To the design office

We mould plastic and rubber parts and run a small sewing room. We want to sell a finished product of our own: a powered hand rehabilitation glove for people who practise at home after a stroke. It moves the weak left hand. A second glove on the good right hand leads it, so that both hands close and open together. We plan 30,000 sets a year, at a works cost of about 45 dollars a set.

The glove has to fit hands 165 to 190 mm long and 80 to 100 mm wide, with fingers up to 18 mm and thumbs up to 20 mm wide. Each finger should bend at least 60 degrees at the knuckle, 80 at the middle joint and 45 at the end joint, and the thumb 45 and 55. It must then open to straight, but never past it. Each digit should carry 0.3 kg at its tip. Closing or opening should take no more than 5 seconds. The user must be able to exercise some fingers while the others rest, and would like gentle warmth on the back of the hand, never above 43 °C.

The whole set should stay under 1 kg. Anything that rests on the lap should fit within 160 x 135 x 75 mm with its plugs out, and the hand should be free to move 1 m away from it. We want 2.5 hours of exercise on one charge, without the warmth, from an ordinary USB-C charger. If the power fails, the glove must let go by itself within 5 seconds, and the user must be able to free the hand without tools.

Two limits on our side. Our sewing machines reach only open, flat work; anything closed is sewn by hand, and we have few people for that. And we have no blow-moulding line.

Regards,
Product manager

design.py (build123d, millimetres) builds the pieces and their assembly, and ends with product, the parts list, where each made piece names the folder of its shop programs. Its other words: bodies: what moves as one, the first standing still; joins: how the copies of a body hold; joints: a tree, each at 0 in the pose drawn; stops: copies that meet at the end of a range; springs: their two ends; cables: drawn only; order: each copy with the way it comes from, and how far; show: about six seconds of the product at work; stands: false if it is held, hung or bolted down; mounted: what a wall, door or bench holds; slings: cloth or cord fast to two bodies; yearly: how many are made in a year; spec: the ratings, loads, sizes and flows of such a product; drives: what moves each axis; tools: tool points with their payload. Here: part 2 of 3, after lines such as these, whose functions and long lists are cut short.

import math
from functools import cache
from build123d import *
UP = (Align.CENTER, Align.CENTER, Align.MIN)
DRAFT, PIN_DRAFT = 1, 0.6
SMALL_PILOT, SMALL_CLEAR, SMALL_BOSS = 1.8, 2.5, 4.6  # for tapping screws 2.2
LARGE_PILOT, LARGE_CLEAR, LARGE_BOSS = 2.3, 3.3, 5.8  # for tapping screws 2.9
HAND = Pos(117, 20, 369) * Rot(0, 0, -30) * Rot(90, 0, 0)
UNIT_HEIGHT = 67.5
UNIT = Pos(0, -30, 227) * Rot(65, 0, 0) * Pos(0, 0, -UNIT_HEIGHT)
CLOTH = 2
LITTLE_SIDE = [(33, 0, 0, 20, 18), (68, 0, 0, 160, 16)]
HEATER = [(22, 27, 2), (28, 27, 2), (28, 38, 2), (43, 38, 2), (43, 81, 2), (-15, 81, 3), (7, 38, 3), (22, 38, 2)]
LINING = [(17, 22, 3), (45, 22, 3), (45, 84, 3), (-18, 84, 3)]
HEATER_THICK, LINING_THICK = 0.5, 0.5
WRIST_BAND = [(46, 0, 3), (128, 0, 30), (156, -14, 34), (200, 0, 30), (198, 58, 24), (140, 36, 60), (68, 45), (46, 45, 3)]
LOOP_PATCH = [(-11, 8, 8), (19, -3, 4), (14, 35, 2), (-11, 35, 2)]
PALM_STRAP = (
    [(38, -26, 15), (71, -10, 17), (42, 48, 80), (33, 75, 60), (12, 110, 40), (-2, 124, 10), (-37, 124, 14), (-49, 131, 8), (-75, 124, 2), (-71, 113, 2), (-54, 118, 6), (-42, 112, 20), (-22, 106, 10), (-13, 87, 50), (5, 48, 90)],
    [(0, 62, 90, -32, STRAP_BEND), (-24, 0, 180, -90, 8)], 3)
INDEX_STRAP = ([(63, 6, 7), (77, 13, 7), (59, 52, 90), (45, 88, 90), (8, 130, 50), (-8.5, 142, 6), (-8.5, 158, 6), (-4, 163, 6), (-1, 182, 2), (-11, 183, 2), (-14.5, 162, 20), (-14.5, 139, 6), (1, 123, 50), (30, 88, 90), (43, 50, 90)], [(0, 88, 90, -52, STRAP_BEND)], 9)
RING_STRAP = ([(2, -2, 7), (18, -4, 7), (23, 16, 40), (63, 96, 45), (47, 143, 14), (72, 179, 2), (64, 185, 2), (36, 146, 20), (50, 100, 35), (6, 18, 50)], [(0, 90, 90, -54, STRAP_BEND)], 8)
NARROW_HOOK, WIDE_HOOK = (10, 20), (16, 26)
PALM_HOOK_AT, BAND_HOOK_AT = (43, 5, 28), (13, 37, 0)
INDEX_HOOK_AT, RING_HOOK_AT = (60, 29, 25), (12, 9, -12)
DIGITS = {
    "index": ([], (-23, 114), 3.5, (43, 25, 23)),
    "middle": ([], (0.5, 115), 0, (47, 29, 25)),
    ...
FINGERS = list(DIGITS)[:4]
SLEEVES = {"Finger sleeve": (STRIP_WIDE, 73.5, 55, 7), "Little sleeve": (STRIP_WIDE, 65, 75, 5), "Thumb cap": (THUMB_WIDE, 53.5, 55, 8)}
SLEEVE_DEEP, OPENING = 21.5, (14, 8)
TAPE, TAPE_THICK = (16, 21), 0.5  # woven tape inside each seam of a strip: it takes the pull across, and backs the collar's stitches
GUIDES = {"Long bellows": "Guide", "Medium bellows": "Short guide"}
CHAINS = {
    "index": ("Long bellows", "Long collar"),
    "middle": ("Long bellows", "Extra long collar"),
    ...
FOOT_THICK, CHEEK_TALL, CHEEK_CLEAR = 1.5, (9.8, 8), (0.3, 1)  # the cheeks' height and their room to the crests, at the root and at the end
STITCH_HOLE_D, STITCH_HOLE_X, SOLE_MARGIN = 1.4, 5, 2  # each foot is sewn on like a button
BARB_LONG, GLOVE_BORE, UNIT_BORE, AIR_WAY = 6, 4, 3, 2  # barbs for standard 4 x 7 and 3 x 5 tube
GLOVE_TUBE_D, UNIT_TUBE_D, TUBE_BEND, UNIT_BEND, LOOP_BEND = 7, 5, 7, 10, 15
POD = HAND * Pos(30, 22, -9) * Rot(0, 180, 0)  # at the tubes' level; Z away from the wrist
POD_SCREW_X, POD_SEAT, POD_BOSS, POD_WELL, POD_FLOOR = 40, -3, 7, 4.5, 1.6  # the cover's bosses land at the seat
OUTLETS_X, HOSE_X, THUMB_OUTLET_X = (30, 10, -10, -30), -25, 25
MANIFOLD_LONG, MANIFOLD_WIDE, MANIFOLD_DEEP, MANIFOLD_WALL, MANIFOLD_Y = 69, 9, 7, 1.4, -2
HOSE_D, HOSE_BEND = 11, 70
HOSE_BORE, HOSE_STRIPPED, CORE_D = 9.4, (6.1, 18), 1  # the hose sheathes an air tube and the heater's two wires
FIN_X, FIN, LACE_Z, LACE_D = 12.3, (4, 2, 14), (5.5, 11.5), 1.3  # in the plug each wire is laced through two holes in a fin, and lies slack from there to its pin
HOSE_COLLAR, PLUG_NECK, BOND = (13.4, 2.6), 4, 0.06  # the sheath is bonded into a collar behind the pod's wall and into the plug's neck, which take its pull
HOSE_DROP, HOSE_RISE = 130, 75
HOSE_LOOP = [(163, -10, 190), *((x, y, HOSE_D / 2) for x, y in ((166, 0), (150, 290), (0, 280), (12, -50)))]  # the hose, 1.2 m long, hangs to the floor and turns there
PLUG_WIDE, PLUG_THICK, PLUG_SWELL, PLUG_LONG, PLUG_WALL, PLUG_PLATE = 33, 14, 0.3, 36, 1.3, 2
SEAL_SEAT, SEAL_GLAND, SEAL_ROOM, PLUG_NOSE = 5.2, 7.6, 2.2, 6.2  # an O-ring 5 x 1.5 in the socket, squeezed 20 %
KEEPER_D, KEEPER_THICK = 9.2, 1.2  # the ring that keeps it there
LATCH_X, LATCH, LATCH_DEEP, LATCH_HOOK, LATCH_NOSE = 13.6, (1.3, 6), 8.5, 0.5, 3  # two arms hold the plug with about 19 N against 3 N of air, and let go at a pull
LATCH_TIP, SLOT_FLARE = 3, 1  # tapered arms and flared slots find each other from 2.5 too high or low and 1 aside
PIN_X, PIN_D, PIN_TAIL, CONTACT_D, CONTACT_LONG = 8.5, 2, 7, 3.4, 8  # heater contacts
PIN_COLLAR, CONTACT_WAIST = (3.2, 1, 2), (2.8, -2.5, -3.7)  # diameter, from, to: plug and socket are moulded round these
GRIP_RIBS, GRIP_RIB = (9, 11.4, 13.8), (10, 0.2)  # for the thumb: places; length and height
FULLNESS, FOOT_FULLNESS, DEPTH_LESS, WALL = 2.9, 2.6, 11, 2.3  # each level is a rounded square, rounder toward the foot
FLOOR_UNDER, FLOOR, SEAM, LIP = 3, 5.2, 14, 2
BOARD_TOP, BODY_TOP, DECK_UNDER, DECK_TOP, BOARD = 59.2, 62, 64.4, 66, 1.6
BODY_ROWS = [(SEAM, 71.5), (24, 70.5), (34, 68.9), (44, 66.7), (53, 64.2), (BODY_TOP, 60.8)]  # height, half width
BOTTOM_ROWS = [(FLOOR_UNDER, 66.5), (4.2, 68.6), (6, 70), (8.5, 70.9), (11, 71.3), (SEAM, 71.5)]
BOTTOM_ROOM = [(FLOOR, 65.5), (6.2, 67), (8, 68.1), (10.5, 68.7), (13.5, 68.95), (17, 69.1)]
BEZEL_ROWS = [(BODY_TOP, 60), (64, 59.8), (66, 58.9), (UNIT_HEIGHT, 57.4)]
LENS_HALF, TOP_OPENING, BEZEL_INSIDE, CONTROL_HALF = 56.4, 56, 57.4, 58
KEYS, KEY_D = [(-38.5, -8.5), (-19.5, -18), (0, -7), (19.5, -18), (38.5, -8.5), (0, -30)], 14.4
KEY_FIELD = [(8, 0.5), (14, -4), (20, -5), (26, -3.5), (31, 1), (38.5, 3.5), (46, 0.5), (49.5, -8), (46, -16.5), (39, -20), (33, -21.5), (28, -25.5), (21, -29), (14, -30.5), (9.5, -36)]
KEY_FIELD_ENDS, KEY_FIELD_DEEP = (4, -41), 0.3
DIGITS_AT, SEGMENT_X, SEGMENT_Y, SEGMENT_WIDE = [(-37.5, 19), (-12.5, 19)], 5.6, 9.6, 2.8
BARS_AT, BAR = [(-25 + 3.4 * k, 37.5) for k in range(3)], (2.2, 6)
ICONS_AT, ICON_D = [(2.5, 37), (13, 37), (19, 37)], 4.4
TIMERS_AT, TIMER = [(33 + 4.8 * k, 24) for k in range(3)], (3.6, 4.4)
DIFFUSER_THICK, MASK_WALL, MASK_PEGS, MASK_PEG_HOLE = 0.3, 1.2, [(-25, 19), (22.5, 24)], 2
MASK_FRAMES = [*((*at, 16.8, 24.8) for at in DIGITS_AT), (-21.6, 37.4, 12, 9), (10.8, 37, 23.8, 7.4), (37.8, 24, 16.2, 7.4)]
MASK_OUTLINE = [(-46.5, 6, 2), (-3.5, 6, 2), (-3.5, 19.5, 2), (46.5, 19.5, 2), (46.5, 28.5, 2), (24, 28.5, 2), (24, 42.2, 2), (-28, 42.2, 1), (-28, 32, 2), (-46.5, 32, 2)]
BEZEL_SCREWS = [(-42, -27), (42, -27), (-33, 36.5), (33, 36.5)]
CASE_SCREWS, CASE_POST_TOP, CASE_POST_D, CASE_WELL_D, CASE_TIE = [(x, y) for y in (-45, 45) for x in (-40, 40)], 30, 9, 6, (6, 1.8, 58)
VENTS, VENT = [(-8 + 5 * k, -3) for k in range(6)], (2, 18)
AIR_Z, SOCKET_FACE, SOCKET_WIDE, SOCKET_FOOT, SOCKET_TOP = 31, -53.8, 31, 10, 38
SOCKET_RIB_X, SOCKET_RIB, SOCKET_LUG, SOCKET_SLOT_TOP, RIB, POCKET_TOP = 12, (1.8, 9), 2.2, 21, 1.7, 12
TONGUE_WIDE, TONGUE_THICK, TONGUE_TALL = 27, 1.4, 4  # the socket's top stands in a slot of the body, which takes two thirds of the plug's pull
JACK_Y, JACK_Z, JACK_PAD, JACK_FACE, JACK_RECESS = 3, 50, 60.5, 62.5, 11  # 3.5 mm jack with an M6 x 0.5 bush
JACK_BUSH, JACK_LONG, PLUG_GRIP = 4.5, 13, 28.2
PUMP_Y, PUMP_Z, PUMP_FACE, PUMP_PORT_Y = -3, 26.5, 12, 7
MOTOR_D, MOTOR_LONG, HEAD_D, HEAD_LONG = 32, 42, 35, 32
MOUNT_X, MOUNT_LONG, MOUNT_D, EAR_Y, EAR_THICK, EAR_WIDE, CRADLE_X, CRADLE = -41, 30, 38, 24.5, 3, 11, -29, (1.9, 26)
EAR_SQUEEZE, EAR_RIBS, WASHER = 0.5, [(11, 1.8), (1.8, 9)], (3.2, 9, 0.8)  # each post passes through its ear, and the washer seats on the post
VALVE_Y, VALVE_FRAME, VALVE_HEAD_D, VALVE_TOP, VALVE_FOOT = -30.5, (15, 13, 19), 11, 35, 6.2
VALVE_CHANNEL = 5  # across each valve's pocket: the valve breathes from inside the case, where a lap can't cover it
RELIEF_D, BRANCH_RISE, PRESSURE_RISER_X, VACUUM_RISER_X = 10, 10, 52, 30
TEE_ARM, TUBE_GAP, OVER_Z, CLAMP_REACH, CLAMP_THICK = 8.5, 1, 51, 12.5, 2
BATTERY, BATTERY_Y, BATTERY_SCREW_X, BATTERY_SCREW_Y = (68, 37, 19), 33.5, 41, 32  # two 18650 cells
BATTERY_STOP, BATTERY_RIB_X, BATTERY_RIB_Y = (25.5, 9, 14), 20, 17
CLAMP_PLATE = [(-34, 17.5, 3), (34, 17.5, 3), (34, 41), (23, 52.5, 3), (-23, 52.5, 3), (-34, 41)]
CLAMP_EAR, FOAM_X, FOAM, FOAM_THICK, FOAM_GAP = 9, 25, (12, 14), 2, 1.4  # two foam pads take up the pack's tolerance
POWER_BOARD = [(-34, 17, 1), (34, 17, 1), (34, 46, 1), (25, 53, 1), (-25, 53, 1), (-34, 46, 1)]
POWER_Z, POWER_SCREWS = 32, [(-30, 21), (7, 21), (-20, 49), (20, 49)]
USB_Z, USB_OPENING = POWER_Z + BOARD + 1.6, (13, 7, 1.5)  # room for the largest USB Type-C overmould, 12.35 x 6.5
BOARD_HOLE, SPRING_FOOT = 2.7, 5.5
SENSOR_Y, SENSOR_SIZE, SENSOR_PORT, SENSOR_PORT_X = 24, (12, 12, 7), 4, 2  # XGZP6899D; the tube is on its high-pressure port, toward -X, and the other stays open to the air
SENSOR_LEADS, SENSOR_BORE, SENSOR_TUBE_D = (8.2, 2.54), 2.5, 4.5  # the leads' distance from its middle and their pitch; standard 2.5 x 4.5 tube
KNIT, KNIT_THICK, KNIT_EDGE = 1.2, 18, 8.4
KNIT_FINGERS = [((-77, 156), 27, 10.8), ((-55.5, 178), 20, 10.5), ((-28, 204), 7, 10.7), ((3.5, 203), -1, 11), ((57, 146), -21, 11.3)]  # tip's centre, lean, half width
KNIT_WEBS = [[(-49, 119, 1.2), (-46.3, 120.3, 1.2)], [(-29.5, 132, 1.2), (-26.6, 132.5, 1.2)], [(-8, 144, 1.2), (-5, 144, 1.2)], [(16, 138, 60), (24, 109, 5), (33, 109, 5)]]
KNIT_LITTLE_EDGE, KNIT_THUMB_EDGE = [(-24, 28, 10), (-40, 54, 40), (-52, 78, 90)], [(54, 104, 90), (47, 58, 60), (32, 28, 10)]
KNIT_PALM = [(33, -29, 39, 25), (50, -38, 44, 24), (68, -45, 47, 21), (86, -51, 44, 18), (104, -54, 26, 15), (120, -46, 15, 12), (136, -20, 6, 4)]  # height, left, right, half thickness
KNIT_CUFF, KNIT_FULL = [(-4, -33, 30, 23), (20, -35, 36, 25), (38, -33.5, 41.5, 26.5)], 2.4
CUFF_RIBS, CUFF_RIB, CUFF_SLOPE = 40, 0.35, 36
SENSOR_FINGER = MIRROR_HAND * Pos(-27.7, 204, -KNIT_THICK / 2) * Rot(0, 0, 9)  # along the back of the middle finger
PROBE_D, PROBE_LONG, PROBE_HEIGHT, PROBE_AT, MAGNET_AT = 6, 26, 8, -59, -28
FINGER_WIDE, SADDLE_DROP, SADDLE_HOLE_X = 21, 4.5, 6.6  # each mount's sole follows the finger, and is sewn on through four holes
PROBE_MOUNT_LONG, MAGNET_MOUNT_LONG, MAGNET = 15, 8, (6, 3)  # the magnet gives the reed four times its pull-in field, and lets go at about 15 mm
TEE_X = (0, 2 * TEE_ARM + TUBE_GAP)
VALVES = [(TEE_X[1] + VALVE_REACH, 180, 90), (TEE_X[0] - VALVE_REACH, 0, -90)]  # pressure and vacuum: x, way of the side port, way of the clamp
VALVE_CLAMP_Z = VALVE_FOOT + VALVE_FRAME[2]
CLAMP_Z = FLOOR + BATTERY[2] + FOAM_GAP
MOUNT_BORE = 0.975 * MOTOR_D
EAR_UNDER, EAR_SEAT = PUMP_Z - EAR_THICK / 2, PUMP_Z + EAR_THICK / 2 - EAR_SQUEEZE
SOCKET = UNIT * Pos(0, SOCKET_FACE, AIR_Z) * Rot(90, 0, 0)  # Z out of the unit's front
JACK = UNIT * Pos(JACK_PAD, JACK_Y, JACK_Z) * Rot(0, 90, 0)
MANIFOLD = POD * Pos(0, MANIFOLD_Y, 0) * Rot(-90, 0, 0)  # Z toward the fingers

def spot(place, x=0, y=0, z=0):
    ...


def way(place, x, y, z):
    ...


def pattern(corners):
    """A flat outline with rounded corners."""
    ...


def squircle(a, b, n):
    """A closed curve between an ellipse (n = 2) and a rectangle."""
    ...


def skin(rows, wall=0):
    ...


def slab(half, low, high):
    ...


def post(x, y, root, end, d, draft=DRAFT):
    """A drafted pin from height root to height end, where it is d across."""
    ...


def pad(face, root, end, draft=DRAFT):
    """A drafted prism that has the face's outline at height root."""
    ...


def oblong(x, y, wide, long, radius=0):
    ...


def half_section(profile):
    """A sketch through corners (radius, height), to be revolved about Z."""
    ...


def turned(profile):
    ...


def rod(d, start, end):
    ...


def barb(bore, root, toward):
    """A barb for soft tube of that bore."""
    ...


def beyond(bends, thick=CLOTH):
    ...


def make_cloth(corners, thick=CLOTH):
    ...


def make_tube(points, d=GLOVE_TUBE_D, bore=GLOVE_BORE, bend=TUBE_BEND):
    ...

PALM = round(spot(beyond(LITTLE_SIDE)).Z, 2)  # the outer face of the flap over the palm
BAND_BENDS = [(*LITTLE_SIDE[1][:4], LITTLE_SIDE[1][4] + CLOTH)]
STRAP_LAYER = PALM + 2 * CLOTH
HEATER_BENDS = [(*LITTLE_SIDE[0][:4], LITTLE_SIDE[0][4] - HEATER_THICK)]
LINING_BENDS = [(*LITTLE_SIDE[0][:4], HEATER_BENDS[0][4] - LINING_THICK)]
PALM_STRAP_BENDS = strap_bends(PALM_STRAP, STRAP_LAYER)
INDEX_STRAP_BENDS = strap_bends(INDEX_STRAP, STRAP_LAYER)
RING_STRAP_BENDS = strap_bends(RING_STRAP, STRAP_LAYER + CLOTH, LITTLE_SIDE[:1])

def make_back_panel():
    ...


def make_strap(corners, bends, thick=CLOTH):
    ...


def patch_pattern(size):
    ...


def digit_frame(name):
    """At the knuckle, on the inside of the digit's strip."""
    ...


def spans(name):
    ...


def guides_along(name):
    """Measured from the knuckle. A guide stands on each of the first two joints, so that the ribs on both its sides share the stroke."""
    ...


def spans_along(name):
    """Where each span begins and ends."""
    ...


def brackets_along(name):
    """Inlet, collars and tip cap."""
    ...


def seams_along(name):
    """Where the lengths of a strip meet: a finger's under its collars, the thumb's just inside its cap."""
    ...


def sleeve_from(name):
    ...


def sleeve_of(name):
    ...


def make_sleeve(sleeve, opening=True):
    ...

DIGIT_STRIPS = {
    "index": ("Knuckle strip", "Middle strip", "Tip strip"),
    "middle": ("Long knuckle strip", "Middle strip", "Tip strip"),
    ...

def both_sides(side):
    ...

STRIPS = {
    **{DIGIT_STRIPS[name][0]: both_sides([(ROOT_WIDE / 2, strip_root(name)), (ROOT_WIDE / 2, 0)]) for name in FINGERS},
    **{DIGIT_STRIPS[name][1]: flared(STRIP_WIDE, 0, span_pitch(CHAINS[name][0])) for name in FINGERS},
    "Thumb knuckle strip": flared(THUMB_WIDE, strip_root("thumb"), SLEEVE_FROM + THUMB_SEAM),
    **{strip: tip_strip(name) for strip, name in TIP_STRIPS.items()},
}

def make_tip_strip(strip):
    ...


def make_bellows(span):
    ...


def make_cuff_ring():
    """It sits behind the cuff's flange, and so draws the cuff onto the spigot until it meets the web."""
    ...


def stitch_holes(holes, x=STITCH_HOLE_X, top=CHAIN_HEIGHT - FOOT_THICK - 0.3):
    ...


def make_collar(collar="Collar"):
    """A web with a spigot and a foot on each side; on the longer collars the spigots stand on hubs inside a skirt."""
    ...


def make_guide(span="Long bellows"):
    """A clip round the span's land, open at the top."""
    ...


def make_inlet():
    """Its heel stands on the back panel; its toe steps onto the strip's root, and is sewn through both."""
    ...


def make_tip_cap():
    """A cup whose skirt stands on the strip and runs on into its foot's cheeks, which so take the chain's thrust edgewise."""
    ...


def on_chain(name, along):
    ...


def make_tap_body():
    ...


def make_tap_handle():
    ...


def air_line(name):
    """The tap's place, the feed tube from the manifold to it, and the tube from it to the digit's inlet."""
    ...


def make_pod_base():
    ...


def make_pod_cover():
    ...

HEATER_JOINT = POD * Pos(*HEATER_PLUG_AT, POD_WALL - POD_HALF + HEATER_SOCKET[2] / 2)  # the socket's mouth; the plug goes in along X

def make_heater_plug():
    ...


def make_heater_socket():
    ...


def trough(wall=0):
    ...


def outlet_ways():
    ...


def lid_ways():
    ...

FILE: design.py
def make_manifold():
    with BuildPart() as part:
        add(pad(trough(), 0, MANIFOLD_DEEP))
        add([barb(GLOVE_BORE, (x, 0, MANIFOLD_DEEP), (0, 0, 1)) for x in OUTLETS_X])
        add(pad(trough(MANIFOLD_WALL), 0, MANIFOLD_DEEP - MANIFOLD_WALL), mode=Mode.SUBTRACT)
        add(outlet_ways(), mode=Mode.SUBTRACT)
    return part.part


def make_manifold_lid():
    with BuildPart() as part:
        extrude(trough(), -MANIFOLD_WALL)
        extrude(trough(MANIFOLD_WALL + 0.08), 0.8)
        add([barb(GLOVE_BORE, (x, 0, -MANIFOLD_WALL), (0, 0, -1)) for x in (HOSE_X, THUMB_OUTLET_X)])
        add(lid_ways(), mode=Mode.SUBTRACT)
    return part.part


# ================================================================ hose, plug and socket; Z points out of the unit
def plug_outline(inset=0):
    return oblong(0, 0, PLUG_WIDE - 2 * inset, PLUG_THICK - 2 * inset, 5 - inset)


def plug_body(wall=0):
    rows = [(0, PLUG_WIDE, PLUG_THICK + 2 * PLUG_SWELL), (22, PLUG_WIDE - 1, PLUG_THICK + 0.1), (PLUG_LONG - wall, 17, PLUG_THICK - 0.2)]
    return Solid.make_loft([Pos(0, 0, z) * oblong(0, 0, wide - 2 * wall, thick - 2 * wall, 5 - wall).outer_wire() for z, wide, thick in rows], ruled=True)


def make_plug_grip():
    with BuildPart() as part:
        add(plug_body())
        for z in GRIP_RIBS:
            y = PLUG_THICK / 2 + PLUG_SWELL * (1 - z / PLUG_LONG) + GRIP_RIB[1] - 1
            add(rod(2, (-GRIP_RIB[0] / 2, y, z), (GRIP_RIB[0] / 2, y, z)))
        add(plug_body(PLUG_WALL).split(Plane.XY.offset(PLUG_LONG - PLUG_NECK), Keep.BOTTOM), mode=Mode.SUBTRACT)
        extrude(plug_outline(1), PLUG_PLATE, mode=Mode.SUBTRACT)
        add(rod(HOSE_D + BOND, (0, 0, PLUG_LONG - PLUG_NECK), (0, 0, PLUG_LONG)), mode=Mode.SUBTRACT)
    return part.part


def make_hose_collar():
    with BuildPart() as part:
        add(post(0, 0, 0, HOSE_COLLAR[1], HOSE_COLLAR[0]))
        add(post(0, 0, 0, HOSE_COLLAR[1], HOSE_D + BOND, PIN_DRAFT), mode=Mode.SUBTRACT)
    return part.part


def plug_way():
    return post(0, 0, -PLUG_NOSE, PLUG_PLATE + BARB_LONG, AIR_WAY, PIN_DRAFT)


def pin_form():
    (collar, low, high), r = PIN_COLLAR, PIN_D / 2
    return turned([(0, -5.5), (r - 0.4, -5.5), (r, -4.8), (r, low), (collar / 2, low), (collar / 2, high), (r, high), (r, PIN_TAIL), (0, PIN_TAIL)])


def contact_form():
    (waist, high, low), r = CONTACT_WAIST, CONTACT_D / 2
    return turned([(0, 0), (r, 0), (r, high), (waist / 2, high), (waist / 2, low), (r, low), (r, -CONTACT_LONG), (0, -CONTACT_LONG)])


def both_contacts(contact):
    return [Pos(x, 0) * contact for x in (-PIN_X, PIN_X)]


def latch_arm():
    """Its hook leads in at 24 degrees and holds at 50, and its tip tapers."""
    edge, tip = LATCH_X, -LATCH_DEEP - LATCH_NOSE
    hook = pattern([(edge - 0.4, 0.2 - LATCH_DEEP), (edge + LATCH_HOOK, -0.55 - LATCH_DEEP), (edge + LATCH_HOOK, -1 - LATCH_DEEP), (edge - 0.4, tip)])
    taper = pattern(both_sides([(LATCH[1] / 2, 0), (LATCH[1] / 2, -LATCH_DEEP), (LATCH_TIP / 2, tip)]))
    wide = LATCH[1] - 0.4
    arm = pad(oblong(LATCH_X - LATCH[0] / 2, 0, *LATCH), 0, tip, PIN_DRAFT).fuse(Solid.extrude(Plane.XZ.offset(wide / 2).location * hook, (0, wide, 0)))
    return arm.intersect(Solid.extrude(Plane.YZ.location * taper, (PLUG_WIDE, 0, 0))).solids()[0]


def make_plug_core():
    seat = SEAL_SEAT / 2
    with BuildPart() as part:
        extrude(plug_outline(1 + BOND), PLUG_PLATE)
        revolve(half_section([(0, 0), (seat + 0.02, 0), (seat - 0.04, 1 - PLUG_NOSE), (seat - 0.5, -PLUG_NOSE), (0, -PLUG_NOSE)]), Axis.Z)
        add([Rot(0, 0, turn) * latch_arm() for turn in (0, 180)])
        add(barb(GLOVE_BORE, (0, 0, PLUG_PLATE), (0, 0, 1)))
        add([post(x, 0, PLUG_PLATE, PLUG_PLATE + 2.5, SMALL_BOSS) for x in (-PIN_X, PIN_X)])
        add([pad(oblong(x, 0, *FIN[:2]), PLUG_PLATE, FIN[2], PIN_DRAFT) for x in (-FIN_X, FIN_X)])
        add([plug_way(), *both_contacts(pin_form()), *(rod(LACE_D, (x, -FIN[1], z), (x, FIN[1], z)) for x in (-FIN_X, FIN_X) for z in LACE_Z)], mode=Mode.SUBTRACT)
    return part.part


SOCKET_DEEP = SOCKET_FACE - (VALVE_Y - TEE_ARM - TUBE_GAP - BARB_LONG)


def socket_ways():
    """The air way, and the slots for the plug's arms, which are flared above, below and outward."""
    x, wide, tall, flare = LATCH_X - 1.1, 2.4, LATCH[1] + 0.4, SLOT_FLARE
    mouth = Solid.make_loft([Pos(0, 0, z) * oblong(x + 0.4 * more, 0, wide + 0.8 * more, tall + 2 * more).outer_wire() for z, more in ((0, flare), (-1.1 * flare, -0.1 * flare))], ruled=True)
    slot = pad(oblong(x, 0, wide, tall), 0, -LATCH_DEEP, PIN_DRAFT).fuse(mouth)
    return [post(0, 0, -PLUG_NOSE, SOCKET_DEEP - BARB_LONG, AIR_WAY - 0.6, PIN_DRAFT), slot, Rot(0, 0, 180) * slot]


def socket_tongue():
    low, back, front, lead = SOCKET_TOP - AIR_Z, -PLUG_PLATE, TONGUE_THICK - PLUG_PLATE, 0.4
    top = low + TONGUE_TALL
    side = pattern([(low - 1, back), (top - 2 * lead, back), (top, back + lead), (top, front - lead), (top - 2 * lead, front), (low - 1, front)])
    return Solid.extrude(Plane.YZ.offset(-TONGUE_WIDE / 2).location * side, (TONGUE_WIDE, 0, 0))


def make_socket():
    step, wall, seat = -KEEPER_THICK - SEAL_ROOM, 1.5, (KEEPER_D + BOND) / 2
    with BuildPart() as part:
        extrude(oblong(0, (SOCKET_TOP + SOCKET_FOOT) / 2 - AIR_Z, SOCKET_WIDE, SOCKET_TOP - SOCKET_FOOT, 2), -PLUG_PLATE)
        add([post(0, 0, -1, step - wall, SEAL_GLAND + 2 * wall), post(0, 0, -1, SOCKET_DEEP, SEAL_SEAT + 2 * wall), *(post(x, 0, -1, -5, CONTACT_D + 2 * wall) for x in (-PIN_X, PIN_X))])
        add([pad(oblong(side * (LATCH_X - 0.2), 0, 3.6, LATCH[1] + 3), -1, -LATCH_DEEP, PIN_DRAFT) for side in (-1, 1)])  # the hooks catch behind these channels
        add([barb(UNIT_BORE + 0.2, (0, 0, SOCKET_DEEP), (0, 0, -1)), socket_tongue()])
        revolve(half_section([(0, 0), (seat, 0), (seat, -KEEPER_THICK), (SEAL_GLAND / 2 + 0.02, -KEEPER_THICK), (SEAL_GLAND / 2 - 0.02, step), (SEAL_SEAT / 2 + 0.15, step), (SEAL_SEAT / 2 + 0.1, -PLUG_NOSE - 0.3), (0, -PLUG_NOSE - 0.3)]), Axis.Z, mode=Mode.SUBTRACT)
        add([*socket_ways(), *both_contacts(contact_form())], mode=Mode.SUBTRACT)
    return part.part


def make_seal_keeper():
    bore = SEAL_SEAT / 2 + 0.2
    with BuildPart() as part:
        revolve(half_section([(bore + 0.4, 0), (KEEPER_D / 2, 0), (KEEPER_D / 2, -KEEPER_THICK), (bore, -KEEPER_THICK), (bore, -0.5)]), Axis.Z)
    return part.part


def make_contact_pin():
    with BuildPart() as part:
        add(pin_form())
    return part.part


def make_contact_sleeve():
    bore = PIN_D / 2 - 0.015
    with BuildPart() as part:
        add(contact_form())
        revolve(half_section([(0, 0), (PIN_D / 2 + 0.3, 0), (bore, -0.5), (bore, -6), (0, -6)]), Axis.Z, mode=Mode.SUBTRACT)
    return part.part


HOSE_TOP = spot(MANIFOLD, HOSE_X, 0, -MANIFOLD_WALL)
HOSE_PATH = [HOSE_TOP, HOSE_TOP - Vector(0, 0, HOSE_DROP), *HOSE_LOOP, spot(SOCKET, 0, 0, HOSE_RISE), spot(SOCKET, 0, 0, PLUG_PLATE)]
SHEATH_PATH = [HOSE_TOP - Vector(0, 0, HOSE_STRIPPED[0]), *HOSE_PATH[1:-1], spot(SOCKET, 0, 0, PLUG_PLATE + HOSE_STRIPPED[1])]


# ================================================================ the unit's case
def windows(grow=0):
    """The display's segments, battery bars, mode signs and timer signs."""
    def segment(x, y, long, turn):
        half, edge = long / 2 + grow, SEGMENT_WIDE / 2 + grow
        return Pos(x, y) * Rot(0, 0, turn) * pattern([(-half, 0), (edge - half, -edge), (half - edge, -edge), (half, 0), (half - edge, edge), (edge - half, edge)])
    across = [segment(x, y + k * SEGMENT_Y, 2 * SEGMENT_X - 1.6, 0) for x, y in DIGITS_AT for k in (1, 0, -1)]
    upright = [segment(x + i * SEGMENT_X, y + j * SEGMENT_Y / 2, SEGMENT_Y - 1.6, 90) for x, y in DIGITS_AT for i in (-1, 1) for j in (1, -1)]
    signs = [oblong(*at, BAR[0] + 2 * grow, BAR[1] + 2 * grow, 0.8) for at in BARS_AT] + [oblong(*at, TIMER[0] + 2 * grow, TIMER[1] + 2 * grow, 0.8) for at in TIMERS_AT]
    return across + upright + signs + [Face(Pos(*at) * Wire.make_circle(ICON_D / 2 + grow)) for at in ICONS_AT]


@cache
def body_ports():
    """What the three side cores take out: hose window, jack seat and charging port."""
    front = Plane((0, SOCKET_FACE + 2, AIR_Z), x_dir=(1, 0, 0), z_dir=(0, -1, 0)).location * pad(oblong(0, 0, PLUG_WIDE + 0.6, PLUG_THICK + 1.2, 5.3), 0, 40, -DRAFT)
    right = UNIT.inverse() * JACK * turned([(0, -0.5), (3.1, -0.5), (3.1, JACK_FACE - JACK_PAD), (JACK_RECESS / 2, JACK_FACE - JACK_PAD), (JACK_RECESS / 2 + 0.7, 40), (0, 40)])
    back = Plane((0, 52, USB_Z), x_dir=(1, 0, 0), z_dir=(0, 1, 0)).location * pad(oblong(0, 0, *USB_OPENING), 0, 40, -DRAFT)
    return front, right, back


def make_body():
    room = [(SEAM - 1, BODY_ROWS[0][1] + 0.05), *BODY_ROWS[1:]]
    jack_cup = pattern([(JACK_Y + i * (JACK_RECESS / 2 + 1.5 + more), z, *r) for i, more, z, r in ((-1, 0, JACK_Z - 7, [6.8]), (1, 0, JACK_Z - 7, [6.8]), (1, 0.4, BOARD_TOP + 1, []), (-1, 0.4, BOARD_TOP + 1, []))])
    with BuildPart() as part:
        add(skin(room, WALL).intersect(Solid.make_box(200, 200, BOARD_TOP, Plane((-100, -100, 0)))))
        for x, y in CASE_SCREWS:
            tie = Pos(x, y) * Rot(0, 0, math.copysign(90 - math.copysign(90 - CASE_TIE[2], x), y)) * pad(oblong(CASE_POST_D / 2, 0, *CASE_TIE[:2]), BOARD_TOP, CASE_POST_TOP + 1, PIN_DRAFT)
            add([post(x, y, BOARD_TOP + 1, CASE_POST_TOP, LARGE_BOSS - 0.4, PIN_DRAFT), tie], mode=Mode.SUBTRACT)
        ribs = [pad(oblong(x, SOCKET_FACE + 1.3, *SOCKET_RIB), BOARD_TOP, SOCKET_TOP - SOCKET_LUG, PIN_DRAFT) for x in (-SOCKET_RIB_X, SOCKET_RIB_X)]
        notch = pad(oblong(0, SOCKET_FACE + PLUG_PLATE + 0.2 - 10, SOCKET_WIDE, 20), SOCKET_TOP - SOCKET_LUG - 1, SOCKET_TOP + 0.15)
        slot = pad(oblong(0, SOCKET_FACE + PLUG_PLATE - TONGUE_THICK / 2 + 0.05, SOCKET_WIDE, TONGUE_THICK + 0.3), SOCKET_TOP, SOCKET_TOP + TONGUE_TALL + 0.3, PIN_DRAFT)
        add([rib.cut(notch, slot) for rib in ribs], mode=Mode.SUBTRACT)  # they hold the socket down, and hold its top against the plug's push and pull
        add(Pos(JACK_PAD, 0, JACK_Z + 4) * Rot(0, -PIN_DRAFT, 0) * Pos(0, 0, -JACK_Z - 4) * Solid.extrude(Plane.YZ.location * jack_cup, (12, 0, 0)), mode=Mode.SUBTRACT)
    room = part.part
    with BuildPart() as part:
        add([skin(BODY_ROWS), slab(BEZEL_INSIDE - 0.15, BODY_TOP - 1, BODY_TOP + 1.2)])
        add([room, slab(TOP_OPENING, BOARD_TOP - 1, UNIT_HEIGHT), slab(BODY_ROWS[0][1] - 1.2, SEAM - 1, SEAM + LIP + 0.2)], mode=Mode.SUBTRACT)
        add([*body_ports(), *(post(x, y, CASE_POST_TOP, CASE_POST_TOP + 9, LARGE_PILOT - 0.1, PIN_DRAFT) for x, y in CASE_SCREWS)], mode=Mode.SUBTRACT)
    return part.part


def clamp_screw(valve):
    x, _, toward = valve
    return x + CLAMP_REACH * math.cos(math.radians(toward)), VALVE_Y + CLAMP_REACH * math.sin(math.radians(toward))


EAR_SCREWS = [(MOUNT_X, PUMP_Y + side * EAR_Y) for side in (-1, 1)]
BATTERY_SCREWS = [(side * BATTERY_SCREW_X, BATTERY_SCREW_Y) for side in (-1, 1)]
CASE_SEAT = CASE_POST_TOP - 2.2


def case_wells():
    return [post(x, y, FLOOR_UNDER - 1, CASE_SEAT, CASE_WELL_D, PIN_DRAFT) for x, y in CASE_SCREWS]


def make_bottom():
    sunk = FLOOR - 1
    bosses = [(at, EAR_SEAT, LARGE_BOSS, LARGE_PILOT) for at in EAR_SCREWS] + [(at, CLAMP_Z, LARGE_BOSS, LARGE_PILOT) for at in BATTERY_SCREWS] + [(clamp_screw(v), VALVE_CLAMP_Z, SMALL_BOSS, SMALL_PILOT) for v in VALVES]
    with BuildPart() as part:
        add([skin(BOTTOM_ROWS), slab(BODY_ROWS[0][1] - 1.3, SEAM - 1, SEAM + LIP)])
        add(skin(BOTTOM_ROOM), mode=Mode.SUBTRACT)
        add([post(x, y, sunk, CASE_POST_TOP, CASE_POST_D, PIN_DRAFT) for x, y in CASE_SCREWS])
        add([post(*at, sunk, top, d - 0.4, PIN_DRAFT) for at, top, d, _ in bosses])
        add([pad(oblong(*at, *rib), sunk, EAR_UNDER, PIN_DRAFT) for at in EAR_SCREWS for rib in EAR_RIBS])
        cradle = pad(oblong(CRADLE_X, PUMP_Y, *CRADLE), sunk, POCKET_TOP + 1)
        add(cradle.cut(rod(MOUNT_D, (-60, PUMP_Y, PUMP_Z), (0, PUMP_Y, PUMP_Z))))
        for x, _, _ in VALVES:
            pocket = pad(oblong(x, VALVE_Y, VALVE_FRAME[0] + 3.2, VALVE_FRAME[1] + 3.2, 1.5), sunk, POCKET_TOP)
            channel = pad(oblong(x, VALVE_Y, 2 * VALVE_FRAME[0], VALVE_CHANNEL), FLOOR, POCKET_TOP + 1, -DRAFT)  # the valve's way to the air
            add(pocket.cut(pad(oblong(x, VALVE_Y, VALVE_FRAME[0] + 0.2, VALVE_FRAME[1] + 0.2), VALVE_FOOT, POCKET_TOP + 1, -DRAFT), channel))
        slot = pad(oblong(0, SOCKET_FACE + 1, SOCKET_WIDE + 2 * RIB, PLUG_PLATE + 2 * RIB, 1), sunk + 1, SOCKET_SLOT_TOP, PIN_DRAFT)
        add(slot.cut(pad(oblong(0, SOCKET_FACE + 1, SOCKET_WIDE + 0.2, PLUG_PLATE + 0.1), SOCKET_FOOT, SOCKET_SLOT_TOP + 1, -PIN_DRAFT)))
        add([pad(oblong(side * (BATTERY[0] / 2 + 1), BATTERY_STOP[0], RIB, BATTERY_STOP[1]), sunk, BATTERY_STOP[2]) for side in (-1, 1)])
        add([pad(oblong(x, BATTERY_Y + side * BATTERY_RIB_Y, RIB, 5), sunk, 10.5).cut(battery_body(0.15)) for x in (-BATTERY_RIB_X, BATTERY_RIB_X) for side in (-1, 1)])
        add([*case_wells(), *(rod(LARGE_CLEAR, (x, y, CASE_SEAT), (x, y, CASE_POST_TOP)) for x, y in CASE_SCREWS)], mode=Mode.SUBTRACT)
        add([post(*at, top, top - 4.2 * d, d - 0.1, PIN_DRAFT) for at, top, _, d in bosses], mode=Mode.SUBTRACT)
        add([Solid.extrude(oblong(*at, *VENT, 0.9), (0, 0, FLOOR + 1)) for at in VENTS], mode=Mode.SUBTRACT)
    return part.part


def make_bezel():
    with BuildPart() as part:
        add(skin(BEZEL_ROWS))
        add([slab(LENS_HALF + 0.15, DECK_TOP, UNIT_HEIGHT + 1), slab(BEZEL_INSIDE, BODY_TOP - 1, DECK_UNDER)], mode=Mode.SUBTRACT)
        add([post(x, y, DECK_UNDER + 0.5, BOARD_TOP, SMALL_BOSS - 0.2) for x, y in BEZEL_SCREWS])
        add([post(x, y, BOARD_TOP, DECK_TOP - 1.1, SMALL_PILOT - 0.05, PIN_DRAFT) for x, y in BEZEL_SCREWS], mode=Mode.SUBTRACT)
        with BuildSketch(Plane.XY.offset(DECK_UNDER)):
            add(windows())
            with Locations(*KEYS):
                Circle(KEY_D / 2)
        extrude(amount=DECK_TOP - DECK_UNDER, mode=Mode.SUBTRACT)
    return part.part


def make_lens():
    with BuildPart() as part:
        add(slab(LENS_HALF, DECK_TOP, UNIT_HEIGHT))
        outline = [(0, KEY_FIELD_ENDS[0]), *KEY_FIELD, (0, KEY_FIELD_ENDS[1]), *((-x, y) for x, y in KEY_FIELD[::-1])]
        with BuildSketch(Plane.XY.offset(UNIT_HEIGHT - KEY_FIELD_DEEP)):
            with BuildLine():
                Spline(*outline[::-1], periodic=True)
            make_face()
        extrude(amount=1, dir=(0, 0, 1), mode=Mode.SUBTRACT)
    return part.part


MASK_TOP = DECK_UNDER - DIFFUSER_THICK


def make_light_mask():
    """A plate with a well round each lamp, which stands on the board."""
    cores = [oblong(x, y + j * SEGMENT_Y / 2, 5.6, 4, 1) for x, y in DIGITS_AT for j in (-1, 1)] + [oblong(7.8, ICONS_AT[0][1], 3.2, 4, 1)]
    with BuildPart() as part:
        add(pad(pattern(MASK_OUTLINE), MASK_TOP, MASK_TOP - MASK_WALL))
        add([pad(oblong(*frame, 2), MASK_TOP - 0.5, BOARD_TOP) for frame in MASK_FRAMES])
        add([pad(face, BOARD_TOP, MASK_TOP) for face in windows(0.1)], mode=Mode.SUBTRACT)
        add([pad(face, BOARD_TOP, MASK_TOP - MASK_WALL) for face in cores], mode=Mode.SUBTRACT)
        add([post(*at, MASK_TOP - 0.5, BOARD_TOP - 2, MASK_PEG_HOLE - 0.15, PIN_DRAFT) for at in MASK_PEGS])
    return part.part

def control_outline():
    return squircle(CONTROL_HALF, CONTROL_HALF - DEPTH_LESS, FULLNESS)


def make_control_board():
    with BuildPart() as part:
        extrude(Face(control_outline()), BOARD, dir=(0, 0, 1))
        with Locations(*BEZEL_SCREWS):
            Cylinder(BOARD_HOLE / 2, BOARD, align=UP, mode=Mode.SUBTRACT)
        with Locations(*MASK_PEGS):
            Cylinder(MASK_PEG_HOLE / 2, BOARD, align=UP, mode=Mode.SUBTRACT)
    return part.part


def make_touch_spring():
    """A coil with a closed flat turn on top, pressed from 9 to its fitted height against the lens."""
    tall, r = DECK_TOP - BOARD_TOP, KEY_D / 2 - 0.4
    with BuildPart() as part:
        revolve(half_section([(SPRING_FOOT - 0.3, 0), (SPRING_FOOT + 0.3, 0), (r - 0.6, tall - 0.6), (r, tall - 0.6), (r, tall), (r - 1.2, tall)]), Axis.Z)
    return part.part


# ================================================================ what the case holds
def battery_body(more=0):
    section = oblong(BATTERY_Y, FLOOR + BATTERY[2] / 2, BATTERY[1] + 2 * more, BATTERY[2] + 2 * more, BATTERY[2] / 2 - 0.1 + more)
    return Solid.extrude(Plane.YZ.offset(-BATTERY[0] / 2).location * section, (BATTERY[0], 0, 0))


def make_battery():
    with BuildPart() as part:
        add(battery_body())
    return part.part


def make_battery_clamp():
    top = CLAMP_Z + CLAMP_THICK
    with BuildPart() as part:
        with BuildSketch(Plane.XY.offset(CLAMP_Z)):
            add(pattern(CLAMP_PLATE))
            with Locations((0, BATTERY_SCREW_Y)):
                SlotCenterToCenter(2 * BATTERY_SCREW_X, CLAMP_EAR)
            with Locations(*BATTERY_SCREWS):
                Circle(LARGE_CLEAR / 2, mode=Mode.SUBTRACT)
        extrude(amount=CLAMP_THICK)
        add([post(x, y, top - 0.5, POWER_Z, SMALL_BOSS - 0.2) for x, y in POWER_SCREWS])
        add([post(x, y, POWER_Z, CLAMP_Z + 1, SMALL_PILOT - 0.05, PIN_DRAFT) for x, y in POWER_SCREWS], mode=Mode.SUBTRACT)  # blind: no screw points at the cells
    return part.part


def make_power_board():
    with BuildPart() as part:
        extrude(pattern(POWER_BOARD), BOARD)
        with Locations(*POWER_SCREWS):
            Cylinder(BOARD_HOLE / 2, BOARD, align=UP, mode=Mode.SUBTRACT)
    return part.part


def make_pressure_sensor():
    (reach, pitch), half = SENSOR_LEADS, SENSOR_SIZE[0] / 2
    with BuildPart() as part:
        Box(*SENSOR_SIZE, align=UP)
        with GridLocations(0, pitch, 1, 4):
            Box(2 * reach + 1, 0.6, 0.3, align=UP)
        for x in (-SENSOR_PORT_X, SENSOR_PORT_X):
            add(barb(SENSOR_BORE, (x, -half, SENSOR_PORT), (0, -1, 0)))
            add(rod(1.4, (x, 0, SENSOR_PORT), (x, -15, SENSOR_PORT)), mode=Mode.SUBTRACT)
    return part.part


def make_pump_head():
    """Crank housing, diaphragm carrier, valve plate and ported cover; Z = 0 is the cover's face."""
    r, seams = HEAD_D / 2, (-5, -9, -15)
    with BuildPart() as part:
        revolve(half_section([(0, 0), (r - 1, 0), (r, -1), *(p for z in seams for p in ((r, z + 0.3), (r - 0.4, z), (r, z - 0.3))), (r, -HEAD_LONG), (0, -HEAD_LONG)]), Axis.Z)
        with PolarLocations(r - 3.5, 3, 0):
            Cylinder(2, 1.2, align=UP)
        for y in (-PUMP_PORT_Y, PUMP_PORT_Y):
            add([rod(6, (0, y, 0), (0, y, 1)), barb(UNIT_BORE, (0, y, 1), (0, 0, 1))])
            add(rod(1.8, (0, y, -4), (0, y, 10)), mode=Mode.SUBTRACT)
    return part.part


def make_pump_motor():
    r, back = MOTOR_D / 2, -HEAD_LONG - MOTOR_LONG
    with BuildPart() as part:
        revolve(half_section([(0, -HEAD_LONG), (r, -HEAD_LONG), (r, back + 1), (r - 1, back), (5, back), (4.5, back - 2.5), (0, back - 2.5)]), Axis.Z)
        with Locations((-9, -5, back - 1), (-9, 5, back - 1)):
            Box(0.5, 3, 3)
    return part.part


def make_pump_mount():
    """A rubber sleeve, 2.5 % under the motor's size, that hangs the pump between two posts."""
    with BuildPart() as part:
        with BuildSketch():
            SlotCenterToCenter(2 * EAR_Y, EAR_WIDE, rotation=90)
            with Locations((0, -EAR_Y), (0, EAR_Y)):
                Circle(LARGE_BOSS / 2 - 0.1, mode=Mode.SUBTRACT)
        extrude(amount=EAR_THICK / 2, both=True)
        Cylinder(MOUNT_D / 2, MOUNT_LONG, rotation=(0, 90, 0))
        Cylinder(MOUNT_BORE / 2, MOUNT_LONG, rotation=(0, 90, 0), mode=Mode.SUBTRACT)
    return part.part


def make_valve():
    """Pump port on top, glove port at the side, way to the air below. It joins the pump's port to one of the other two, and is drawn with the glove's open."""
    wide, deep, tall = VALVE_FRAME
    with BuildPart() as part:
        with Locations((0, 0, VALVE_FOOT)):
            Box(wide, deep, tall, align=UP)
        with Locations((0, 0, VALVE_FOOT + 1.5)):
            Box(wide - 2.4, deep, tall - 3, align=UP, mode=Mode.SUBTRACT)
            Cylinder(deep / 2 - 0.5, tall - 3, align=UP)
        add(rod(VALVE_HEAD_D, (0, 0, VALVE_CLAMP_Z), (0, 0, VALVE_TOP)))
        add([barb(UNIT_BORE, (0, 0, VALVE_TOP), (0, 0, 1)), rod(4, (0, 0, AIR_Z), (VALVE_HEAD_D / 2, 0, AIR_Z)), barb(UNIT_BORE, (VALVE_HEAD_D / 2, 0, AIR_Z), (1, 0, 0))])
        add([rod(1.8, (0, 0, AIR_Z - 1.5), (0, 0, 45)), rod(1.7, (0, 0, AIR_Z), (15, 0, AIR_Z)), rod(1.8, (0, 0, VALVE_FOOT), (0, 0, VALVE_FOOT + 4))], mode=Mode.SUBTRACT)
    return part.part


def make_valve_clamp():
    with BuildPart() as part:
        extrude(pattern([(-4, -7.5, 1), (6, -7.5, 4), (CLAMP_REACH + 3.5, -3.5, 2.5), (CLAMP_REACH + 3.5, 3.5, 2.5), (6, 7.5, 4), (-4, 7.5, 1)]), CLAMP_THICK)
        with BuildSketch():
            with Locations((-5, 0)):
                SlotCenterToCenter(10, VALVE_HEAD_D + 0.3)
            with Locations((CLAMP_REACH, 0)):
                Circle(SMALL_CLEAR / 2)
        extrude(amount=CLAMP_THICK, mode=Mode.SUBTRACT)
    return part.part


def make_tee():
    hub, arms = TEE_ARM - BARB_LONG, [Vector(1, 0, 0), Vector(-1, 0, 0), Vector(0, 1, 0)]
    with BuildPart() as part:
        Box(2 * hub, 2 * hub, 2 * hub)
        add([barb(UNIT_BORE, arm * hub, arm) for arm in arms])
        add([rod(1.8, (-TEE_ARM, 0, 0), (TEE_ARM, 0, 0)), rod(1.7, (0, 0, 0), (0, TEE_ARM, 0))], mode=Mode.SUBTRACT)
    return part.part


def make_relief_valve():
    with BuildPart() as part:
        revolve(half_section([(0, -4), (RELIEF_D / 2, -4), (RELIEF_D / 2, 10), (4, 10), (4, 15), (0, 15)]), Axis.Z)
        add([s for x, bore in ((-1, UNIT_BORE), (1, SENSOR_BORE)) for s in (rod(4, (0, 0, 0), (x * RELIEF_D / 2, 0, 0)), barb(bore, (x * RELIEF_D / 2, 0, 0), (x, 0, 0)))])
        add([rod(1.8, (-15, 0, 0), (15, 0, 0)), rod(2, (0, 0, 12), (0, 0, 15))], mode=Mode.SUBTRACT)
    return part.part


LINK_LONG = 2 * BARB_LONG + TUBE_GAP
OUTLET, SUCTION = [(PUMP_FACE + 1, PUMP_Y + side * PUMP_PORT_Y, PUMP_Z) for side in (-1, 1)]
HUB = TEE_ARM - BARB_LONG
# Both coils on: the pump draws from the air and fills the glove. Both off: it draws from the glove and blows to the air.
# So with no power the glove's air leaves through the venting valve, the pump's flap valves and the other valve's vent, and the hand is free in about 2 s from pressure; from vacuum the bleed takes about 15 s, so a vent valve is still needed
# Relief valve and sensor hang on the glove's side of the valves; the bleed lets a vacuum fade
BRANCH = Pos(TEE_X[1], VALVE_Y, AIR_Z) * Rot(BRANCH_RISE, 0, 0)
RELIEF_AT = HUB + LINK_LONG + RELIEF_D / 2
SENSOR_Z = POWER_Z + BOARD + SENSOR_PORT
LINKS = [(spot(BRANCH, 0, HUB), way(BRANCH, 0, 1, 0)), ((TEE_X[0] - HUB, VALVE_Y, AIR_Z), (-1, 0, 0)), *(((x + HUB, VALVE_Y, AIR_Z), (1, 0, 0)) for x in TEE_X), ((0, VALVE_Y - HUB, AIR_Z), (0, -1, 0))]
PRESSURE_PATH = [OUTLET, (PRESSURE_RISER_X, *OUTLET[1:]), (PRESSURE_RISER_X, OUTLET[1], OVER_Z), (VALVES[0][0], VALVE_Y, OVER_Z), (VALVES[0][0], VALVE_Y, VALVE_TOP)]
VACUUM_PATH = [SUCTION, (VACUUM_RISER_X, *SUCTION[1:]), (VACUUM_RISER_X, SUCTION[1], OVER_Z), (VALVES[1][0], VALVE_Y, OVER_Z), (VALVES[1][0], VALVE_Y, VALVE_TOP)]
SENSOR_PATH = [*(spot(BRANCH, 0, y) for y in (RELIEF_AT + RELIEF_D / 2, (SENSOR_Z - AIR_Z) / math.sin(math.radians(BRANCH_RISE)))), Vector(TEE_X[1], SENSOR_Y - SENSOR_SIZE[1] / 2 - TUBE_GAP, SENSOR_Z)]


def make_jack():
    with BuildPart() as part:
        revolve(half_section([(0, -JACK_LONG), (4.3, -JACK_LONG), (4.3, 0), (3, 0), (3, JACK_BUSH), (1.75, JACK_BUSH), (1.75, -10), (0, -10)]), Axis.Z)
    return part.part


def make_jack_nut():
    with BuildPart() as part:
        revolve(half_section([(3, 0), (4.2, 0), (4.2, 1.6), (3.8, 2), (3, 2)]), Axis.Z)
        with Locations((0, 0, 2)):
            Box(9, 1, 1.4, mode=Mode.SUBTRACT)  # for a slotted nut driver
    return part.part


def make_jack_plug():
    """3.5 mm plug, 14 long, with a moulded grip and a ribbed bend guard."""
    ribs = [p for k in range(4) for r, z in [(3.1 - 0.2 * k, 17 + 2.8 * k)] for p in ((r, z), (r, z + 1.8), (r - 0.7, z + 1.8), (r - 0.7, z + 2.8))]
    with BuildPart() as part:
        revolve(half_section([(0, -14), (1, -14), (1.76, -12.5), (1.76, 0), (3.6, 0), (4, 0.6), (4, 11), (3.1, 16), *ribs, (0, PLUG_GRIP)]), Axis.Z)
    return part.part


# ================================================================ mirror glove
def knit_outline():
    corners = list(KNIT_LITTLE_EDGE)
    for (centre, lean, half), web in zip(KNIT_FINGERS, [*KNIT_WEBS, KNIT_THUMB_EDGE]):
        tip = Pos(*centre) * Rot(0, 0, lean)
        corners += [(*tuple(spot(tip, side * half, half))[:2], half - 0.8) for side in (-1, 1)] + web
    return pattern(corners)


def cuff_rim(y, left, right, half, rib):
    turns = [(math.cos(t), math.sin(t), rib * (-1) ** k) for k in range(2 * CUFF_RIBS) for t in [k * math.pi / CUFF_RIBS]]
    points = [((left + right) / 2 + ((right - left) / 2 + more) * s / r, y, (half + more) * c / r) for c, s, more in turns for r in [(abs(c) ** KNIT_FULL + abs(s) ** KNIT_FULL) ** (1 / KNIT_FULL)]]
    return Wire([Edge.make_spline(points, periodic=True, parameters=list(range(len(points) + 1)))])


def knit_hand(wall=0):
    """Fingers, palm and ribbed cuff; with wall, the room for the hand."""
    outline = Face(knit_outline().outer_wire().offset_2d(-wall)) if wall else knit_outline()
    fingers = Solid.extrude(Pos(0, 0, wall - KNIT_THICK / 2) * outline, (0, 0, KNIT_THICK - 2 * wall))
    fingers = fingers.fillet(KNIT_EDGE - wall, fingers.edges().filter_by(lambda e: e.bounding_box().size.Z < 0.01))
    across = lambda x, y: Plane((x, y, 0), x_dir=(0, 0, 1), z_dir=(0, 1, 0)).location
    palm = Solid.make_loft([across((left + right) / 2, y) * squircle(half - wall, (right - left) / 2 - wall, KNIT_FULL) for y, left, right, half in KNIT_PALM])
    cuff = Solid.make_loft([cuff_rim(y - wall, left + wall, right - wall, half - wall, 0 if wall else CUFF_RIB) for y, left, right, half in KNIT_CUFF])
    return fingers.fuse(palm).fuse(cuff)


def make_knitted_glove():
    with BuildPart() as part:
        add(knit_hand())
        add(knit_hand(KNIT), mode=Mode.SUBTRACT)
        split(bisect_by=Plane((0, 0, KNIT_CUFF[0][3]), z_dir=way(Rot(CUFF_SLOPE, 0, 0), 0, 1, 0)))
    return part.part


def saddle_holes(long):
    return stitch_holes((SOLE_MARGIN, long - SOLE_MARGIN), SADDLE_HOLE_X, PROBE_HEIGHT - FOOT_THICK)


def make_sensor_mount(long, bore, deep):
    """A block on a saddle that is sewn to the finger, with a seat along Z; the saddle lies toward +Y."""
    half, centre = PROBE_D / 2 + 1.6, PROBE_HEIGHT + KNIT_THICK / 2
    finger, saddle = (oblong(0, centre, FINGER_WIDE + 2 * more, KNIT_THICK + 2 * more, KNIT_EDGE + more) for more in (0, FOOT_THICK))
    section = pattern(both_sides([(half, -half, 3), (half, centre)])).fuse(saddle).cut(finger, oblong(0, PROBE_HEIGHT + SADDLE_DROP + 20, 40, 40))
    with BuildPart() as part:
        add(pad(section.faces()[0], 0, long, PIN_DRAFT))
        add(saddle_holes(long), mode=Mode.SUBTRACT)
        add(post(0, 0, long if deep == long else 0, 0 if deep == long else deep, bore, PIN_DRAFT), mode=Mode.SUBTRACT)
        add(pad(oblong(0, half + 0.7, 2 * half - 3, 1.8), long, 1.5, PIN_DRAFT), mode=Mode.SUBTRACT)
        if deep < long:
            add(post(0, 0, long, deep + 1.2, PROBE_D - 0.4), mode=Mode.SUBTRACT)
    return part.part


def make_probe_mount():
    return make_sensor_mount(PROBE_MOUNT_LONG, PROBE_D + 0.05, PROBE_MOUNT_LONG)


def make_magnet_mount():
    return make_sensor_mount(MAGNET_MOUNT_LONG, MAGNET[0] + 0.1, MAGNET[1])


def make_probe():
    with BuildPart() as part:
        Cylinder(PROBE_D / 2, PROBE_LONG, align=UP)
        chamfer(part.edges().filter_by(GeomType.CIRCLE), 0.5)
    return part.part


def on_sensor_finger(along):
    return SENSOR_FINGER * Pos(0, along, -PROBE_HEIGHT) * Rot(-90, 0, 0) * Rot(0, 0, 180)


# ================================================================ standard parts
def make_screw(d, long):
    head, tall = {2.2: (4.2, 1.8), 2.9: (5.5, 2.4)}[d]
    with BuildPart() as part:
        revolve(half_section([(0, -long), (0.1 * d, -long), (d / 2, 0.8 * d - long), (d / 2, 0), (head / 2, 0), (head / 2, 0.58 * tall), (0.33 * head, tall), (0, tall)]), Axis.Z)
        with Locations((0, 0, tall)):
            for turn in (0, 90):
                Box(0.55 * head, 0.12 * head, tall, rotation=(0, 0, turn), mode=Mode.SUBTRACT)
    return part.part


def make_washer():
    bore, outside, thick = WASHER
    with BuildPart() as part:
        Cylinder(outside / 2, thick, align=UP)
        Cylinder(bore / 2, thick, align=UP, mode=Mode.SUBTRACT)
    return part.part


def make_foot():
    with BuildPart() as part:
        Cone(4.2, 5, FLOOR_UNDER, align=(Align.CENTER, Align.CENTER, Align.MAX))
    return part.part


def make_o_ring():
    with BuildPart() as part:
        Torus(3.25, 0.75)
    return part.part


def make_magnet():
    with BuildPart() as part:
        Cylinder(MAGNET[0] / 2, MAGNET[1], align=UP)
        chamfer(part.edges().filter_by(GeomType.CIRCLE), 0.15)
    return part.part


def on_strip(name, along):
    return digit_frame(name) * Pos(0, along, -CLOTH)


def on_sleeve(name):
    wide = SLEEVES[sleeve_of(name)][0]
    return digit_frame(name) * Pos(wide / 2, sleeve_from(name), SLEEVE_DEEP - wide / 2) * Rot(0, -90, 0)


def on_cuffs(name):
    """The two rings of each span."""
    return [place for near, far in spans_along(name) for place in (on_chain(name, near), on_chain(name, far) * DOWN)]


def digit_pieces(name):
    """What a digit carries, from knuckle to tip: each piece, and its place along the digit."""
    (span, collar), brackets, second = CHAINS[name], brackets_along(name), spans_along(name)[1][0]
    kinds = ["Inlet bracket", collar, *["Collar"] * (name in FINGERS), "Tip cap"]
    return {
        "strips": [*((strip, second) for strip in DIGIT_STRIPS[name][:-1]), (DIGIT_STRIPS[name][-1], seams_along(name)[-1])],
        "tapes": [("Seam tape", along) for along in (brackets[1:-1] if name in FINGERS else seams_along(name))],
        "brackets": list(zip(kinds, brackets)),
        "guides": [(GUIDES[span], along) for along in guides_along(name)],
        "spans": [(kind, near) for kind, (near, _) in zip(spans(name), spans_along(name))],
    }


def fitted(piece):
    """The digit and the place of each copy."""
    return [(name, along) for name in DIGITS for row in digit_pieces(name).values() for kind, along in row if kind == piece]


def on_palm(layer, x=0, y=0, turn=0):
    return HAND * Pos(x, y, layer) * Rot(0, 0, turn)


DOWN = Rot(180, 0, 0)
ON_BAND = HAND * beyond(LITTLE_SIDE[:1]) * Pos(0, 0, -CLOTH)
PUMP = UNIT * Pos(PUMP_FACE, PUMP_Y, PUMP_Z) * Rot(0, 90, 0)
AIR_LINES = {name: air_line(name) for name in DIGITS}

if __name__ == "__main__":
    knuckle_strip, middle_strip, finger_tip = make_cloth(STRIPS["Knuckle strip"]), make_cloth(STRIPS["Middle strip"]), make_tip_strip("Tip strip")
    long_bellows, medium_bellows, short_bellows = make_bellows("Long bellows"), make_bellows("Medium bellows"), make_bellows("Short bellows")
    collar, long_collar, guide, short_guide = make_collar(), make_collar("Long collar"), make_guide(), make_guide("Medium bellows")
    sleeve, tape, inlet, tip_cap, cuff_ring = make_sleeve("Finger sleeve"), make_cloth(patch_pattern(TAPE), TAPE_THICK), make_inlet(), make_tip_cap(), make_cuff_ring()
    narrow_hook, wide_hook = make_cloth(patch_pattern(NARROW_HOOK)), make_cloth(patch_pattern(WIDE_HOOK))
    tap_body, tap_handle, pin, contact = make_tap_body(), make_tap_handle(), make_contact_pin(), make_contact_sleeve()
    valve, valve_clamp, tee, spring = make_valve(), make_valve_clamp(), make_tee(), make_touch_spring()
    small_screw, large_screw, washer, rubber_foot = make_screw(2.2, 6.5), make_screw(2.9, 9.5), make_washer(), make_foot()
    link, foam = make_tube([(0, 0, 0), (0, 0, LINK_LONG)], UNIT_TUBE_D, UNIT_BORE), make_cloth(patch_pattern(FOAM), FOAM_THICK)
    assembly = Compound(children=[
        HAND * make_back_panel(),  # Back panel-1
        on_palm(CLOTH) * make_strap(HEATER, HEATER_BENDS, HEATER_THICK),  # Heater-1
        on_palm(CLOTH + HEATER_THICK) * make_strap(LINING, LINING_BENDS, LINING_THICK),  # Lining-1
        ON_BAND * make_strap(WRIST_BAND, BAND_BENDS),  # Wrist band-1
        on_palm(PALM + CLOTH) * make_cloth(LOOP_PATCH),  # Loop patch-1
        on_palm(STRAP_LAYER) * make_strap(PALM_STRAP[0], PALM_STRAP_BENDS),  # Palm strap-1
        on_palm(STRAP_LAYER) * make_strap(INDEX_STRAP[0], INDEX_STRAP_BENDS),  # Index strap-1
        on_palm(STRAP_LAYER + CLOTH) * make_strap(RING_STRAP[0], RING_STRAP_BENDS),  # Ring strap-1
        on_palm(PALM + CLOTH, *PALM_HOOK_AT) * wide_hook,  # Wide hook patch-1
        on_palm(PALM - CLOTH, *BAND_HOOK_AT) * wide_hook,  # Wide hook patch-2
        on_palm(PALM + CLOTH, *INDEX_HOOK_AT) * narrow_hook,  # Narrow hook patch-1
        on_palm(STRAP_LAYER, *RING_HOOK_AT) * narrow_hook,  # Narrow hook patch-2
        *[on_strip(*at) * knuckle_strip for at in fitted("Knuckle strip")],  # Knuckle strip
        on_strip(*fitted("Long knuckle strip")[0]) * make_cloth(STRIPS["Long knuckle strip"]),  # Long knuckle strip-1
        on_strip(*fitted("Little knuckle strip")[0]) * make_cloth(STRIPS["Little knuckle strip"]),  # Little knuckle strip-1
        on_strip(*fitted("Thumb knuckle strip")[0]) * make_cloth(STRIPS["Thumb knuckle strip"]),  # Thumb knuckle strip-1
        *[on_strip(*at) * middle_strip for at in fitted("Middle strip")],  # Middle strip
        on_strip(*fitted("Little middle strip")[0]) * make_cloth(STRIPS["Little middle strip"]),  # Little middle strip-1
        *[on_strip(*at) * finger_tip for at in fitted("Tip strip")],  # Tip strip
        on_strip(*fitted("Little tip strip")[0]) * make_tip_strip("Little tip strip"),  # Little tip strip-1
        on_strip(*fitted("Thumb tip strip")[0]) * make_tip_strip("Thumb tip strip"),  # Thumb tip strip-1
        *[digit_frame(name) * Pos(0, along) * tape for name, along in fitted("Seam tape")],  # Seam tape
        *[on_sleeve(name) * sleeve for name in FINGERS[:3]],  # Finger sleeve
        on_sleeve("little") * make_sleeve("Little sleeve"),  # Little sleeve-1
        on_sleeve("thumb") * make_sleeve("Thumb cap", False),  # Thumb cap-1
        *[on_chain(*at) * inlet for at in fitted("Inlet bracket")],  # Inlet bracket
        *[on_chain(*at) * collar for at in fitted("Collar")],  # Collar
        *[on_chain(*at) * long_collar for at in fitted("Long collar")],  # Long collar
        on_chain(*fitted("Extra long collar")[0]) * make_collar("Extra long collar"),  # Extra long collar-1
        *[on_chain(*at) * guide for at in fitted("Guide")],  # Guide
        *[on_chain(*at) * short_guide for at in fitted("Short guide")],  # Short guide
        *[on_chain(*at) * tip_cap for at in fitted("Tip cap")],  # Tip cap
        *[on_chain(*at) * long_bellows for at in fitted("Long bellows")],  # Long bellows
        *[on_chain(*at) * medium_bellows for at in fitted("Medium bellows")],  # Medium bellows
        *[on_chain(*at) * short_bellows for at in fitted("Short bellows")],  # Short bellows
        *[place * cuff_ring for name in DIGITS for place in on_cuffs(name)],  # Cuff ring
        *[AIR_LINES[name][0] * tap_body for name in DIGITS],  # Tap body
        *[AIR_LINES[name][0] * tap_handle for name in DIGITS],  # Tap handle
        make_tube(AIR_LINES["index"][1]),  # Index feed tube-1
        make_tube(AIR_LINES["middle"][1]),  # Middle feed tube-1
        make_tube(AIR_LINES["ring"][1]),  # Ring feed tube-1
        make_tube(AIR_LINES["little"][1]),  # Little feed tube-1
        make_tube(AIR_LINES["thumb"][1], bend=LOOP_BEND),  # Thumb feed tube-1
        make_tube(AIR_LINES["index"][2]),  # Index tube-1
        make_tube(AIR_LINES["middle"][2]),  # Middle tube-1
        make_tube(AIR_LINES["ring"][2]),  # Ring tube-1
        make_tube(AIR_LINES["little"][2]),  # Little tube-1
        make_tube(AIR_LINES["thumb"][2]),  # Thumb tube-1
        POD * make_pod_base(),  # Pod base-1
        POD * make_pod_cover(),  # Pod cover-1
        HEATER_JOINT * make_heater_socket(),  # Heater socket-1
        HEATER_JOINT * make_heater_plug(),  # Heater plug-1
        MANIFOLD * make_manifold(),  # Manifold-1
        MANIFOLD * make_manifold_lid(),  # Manifold lid-1
        *[POD * Pos(x, 0, POD_SEAT - POD_FLOOR) * DOWN * small_screw for x in (-POD_SCREW_X, POD_SCREW_X)],  # Pod screw
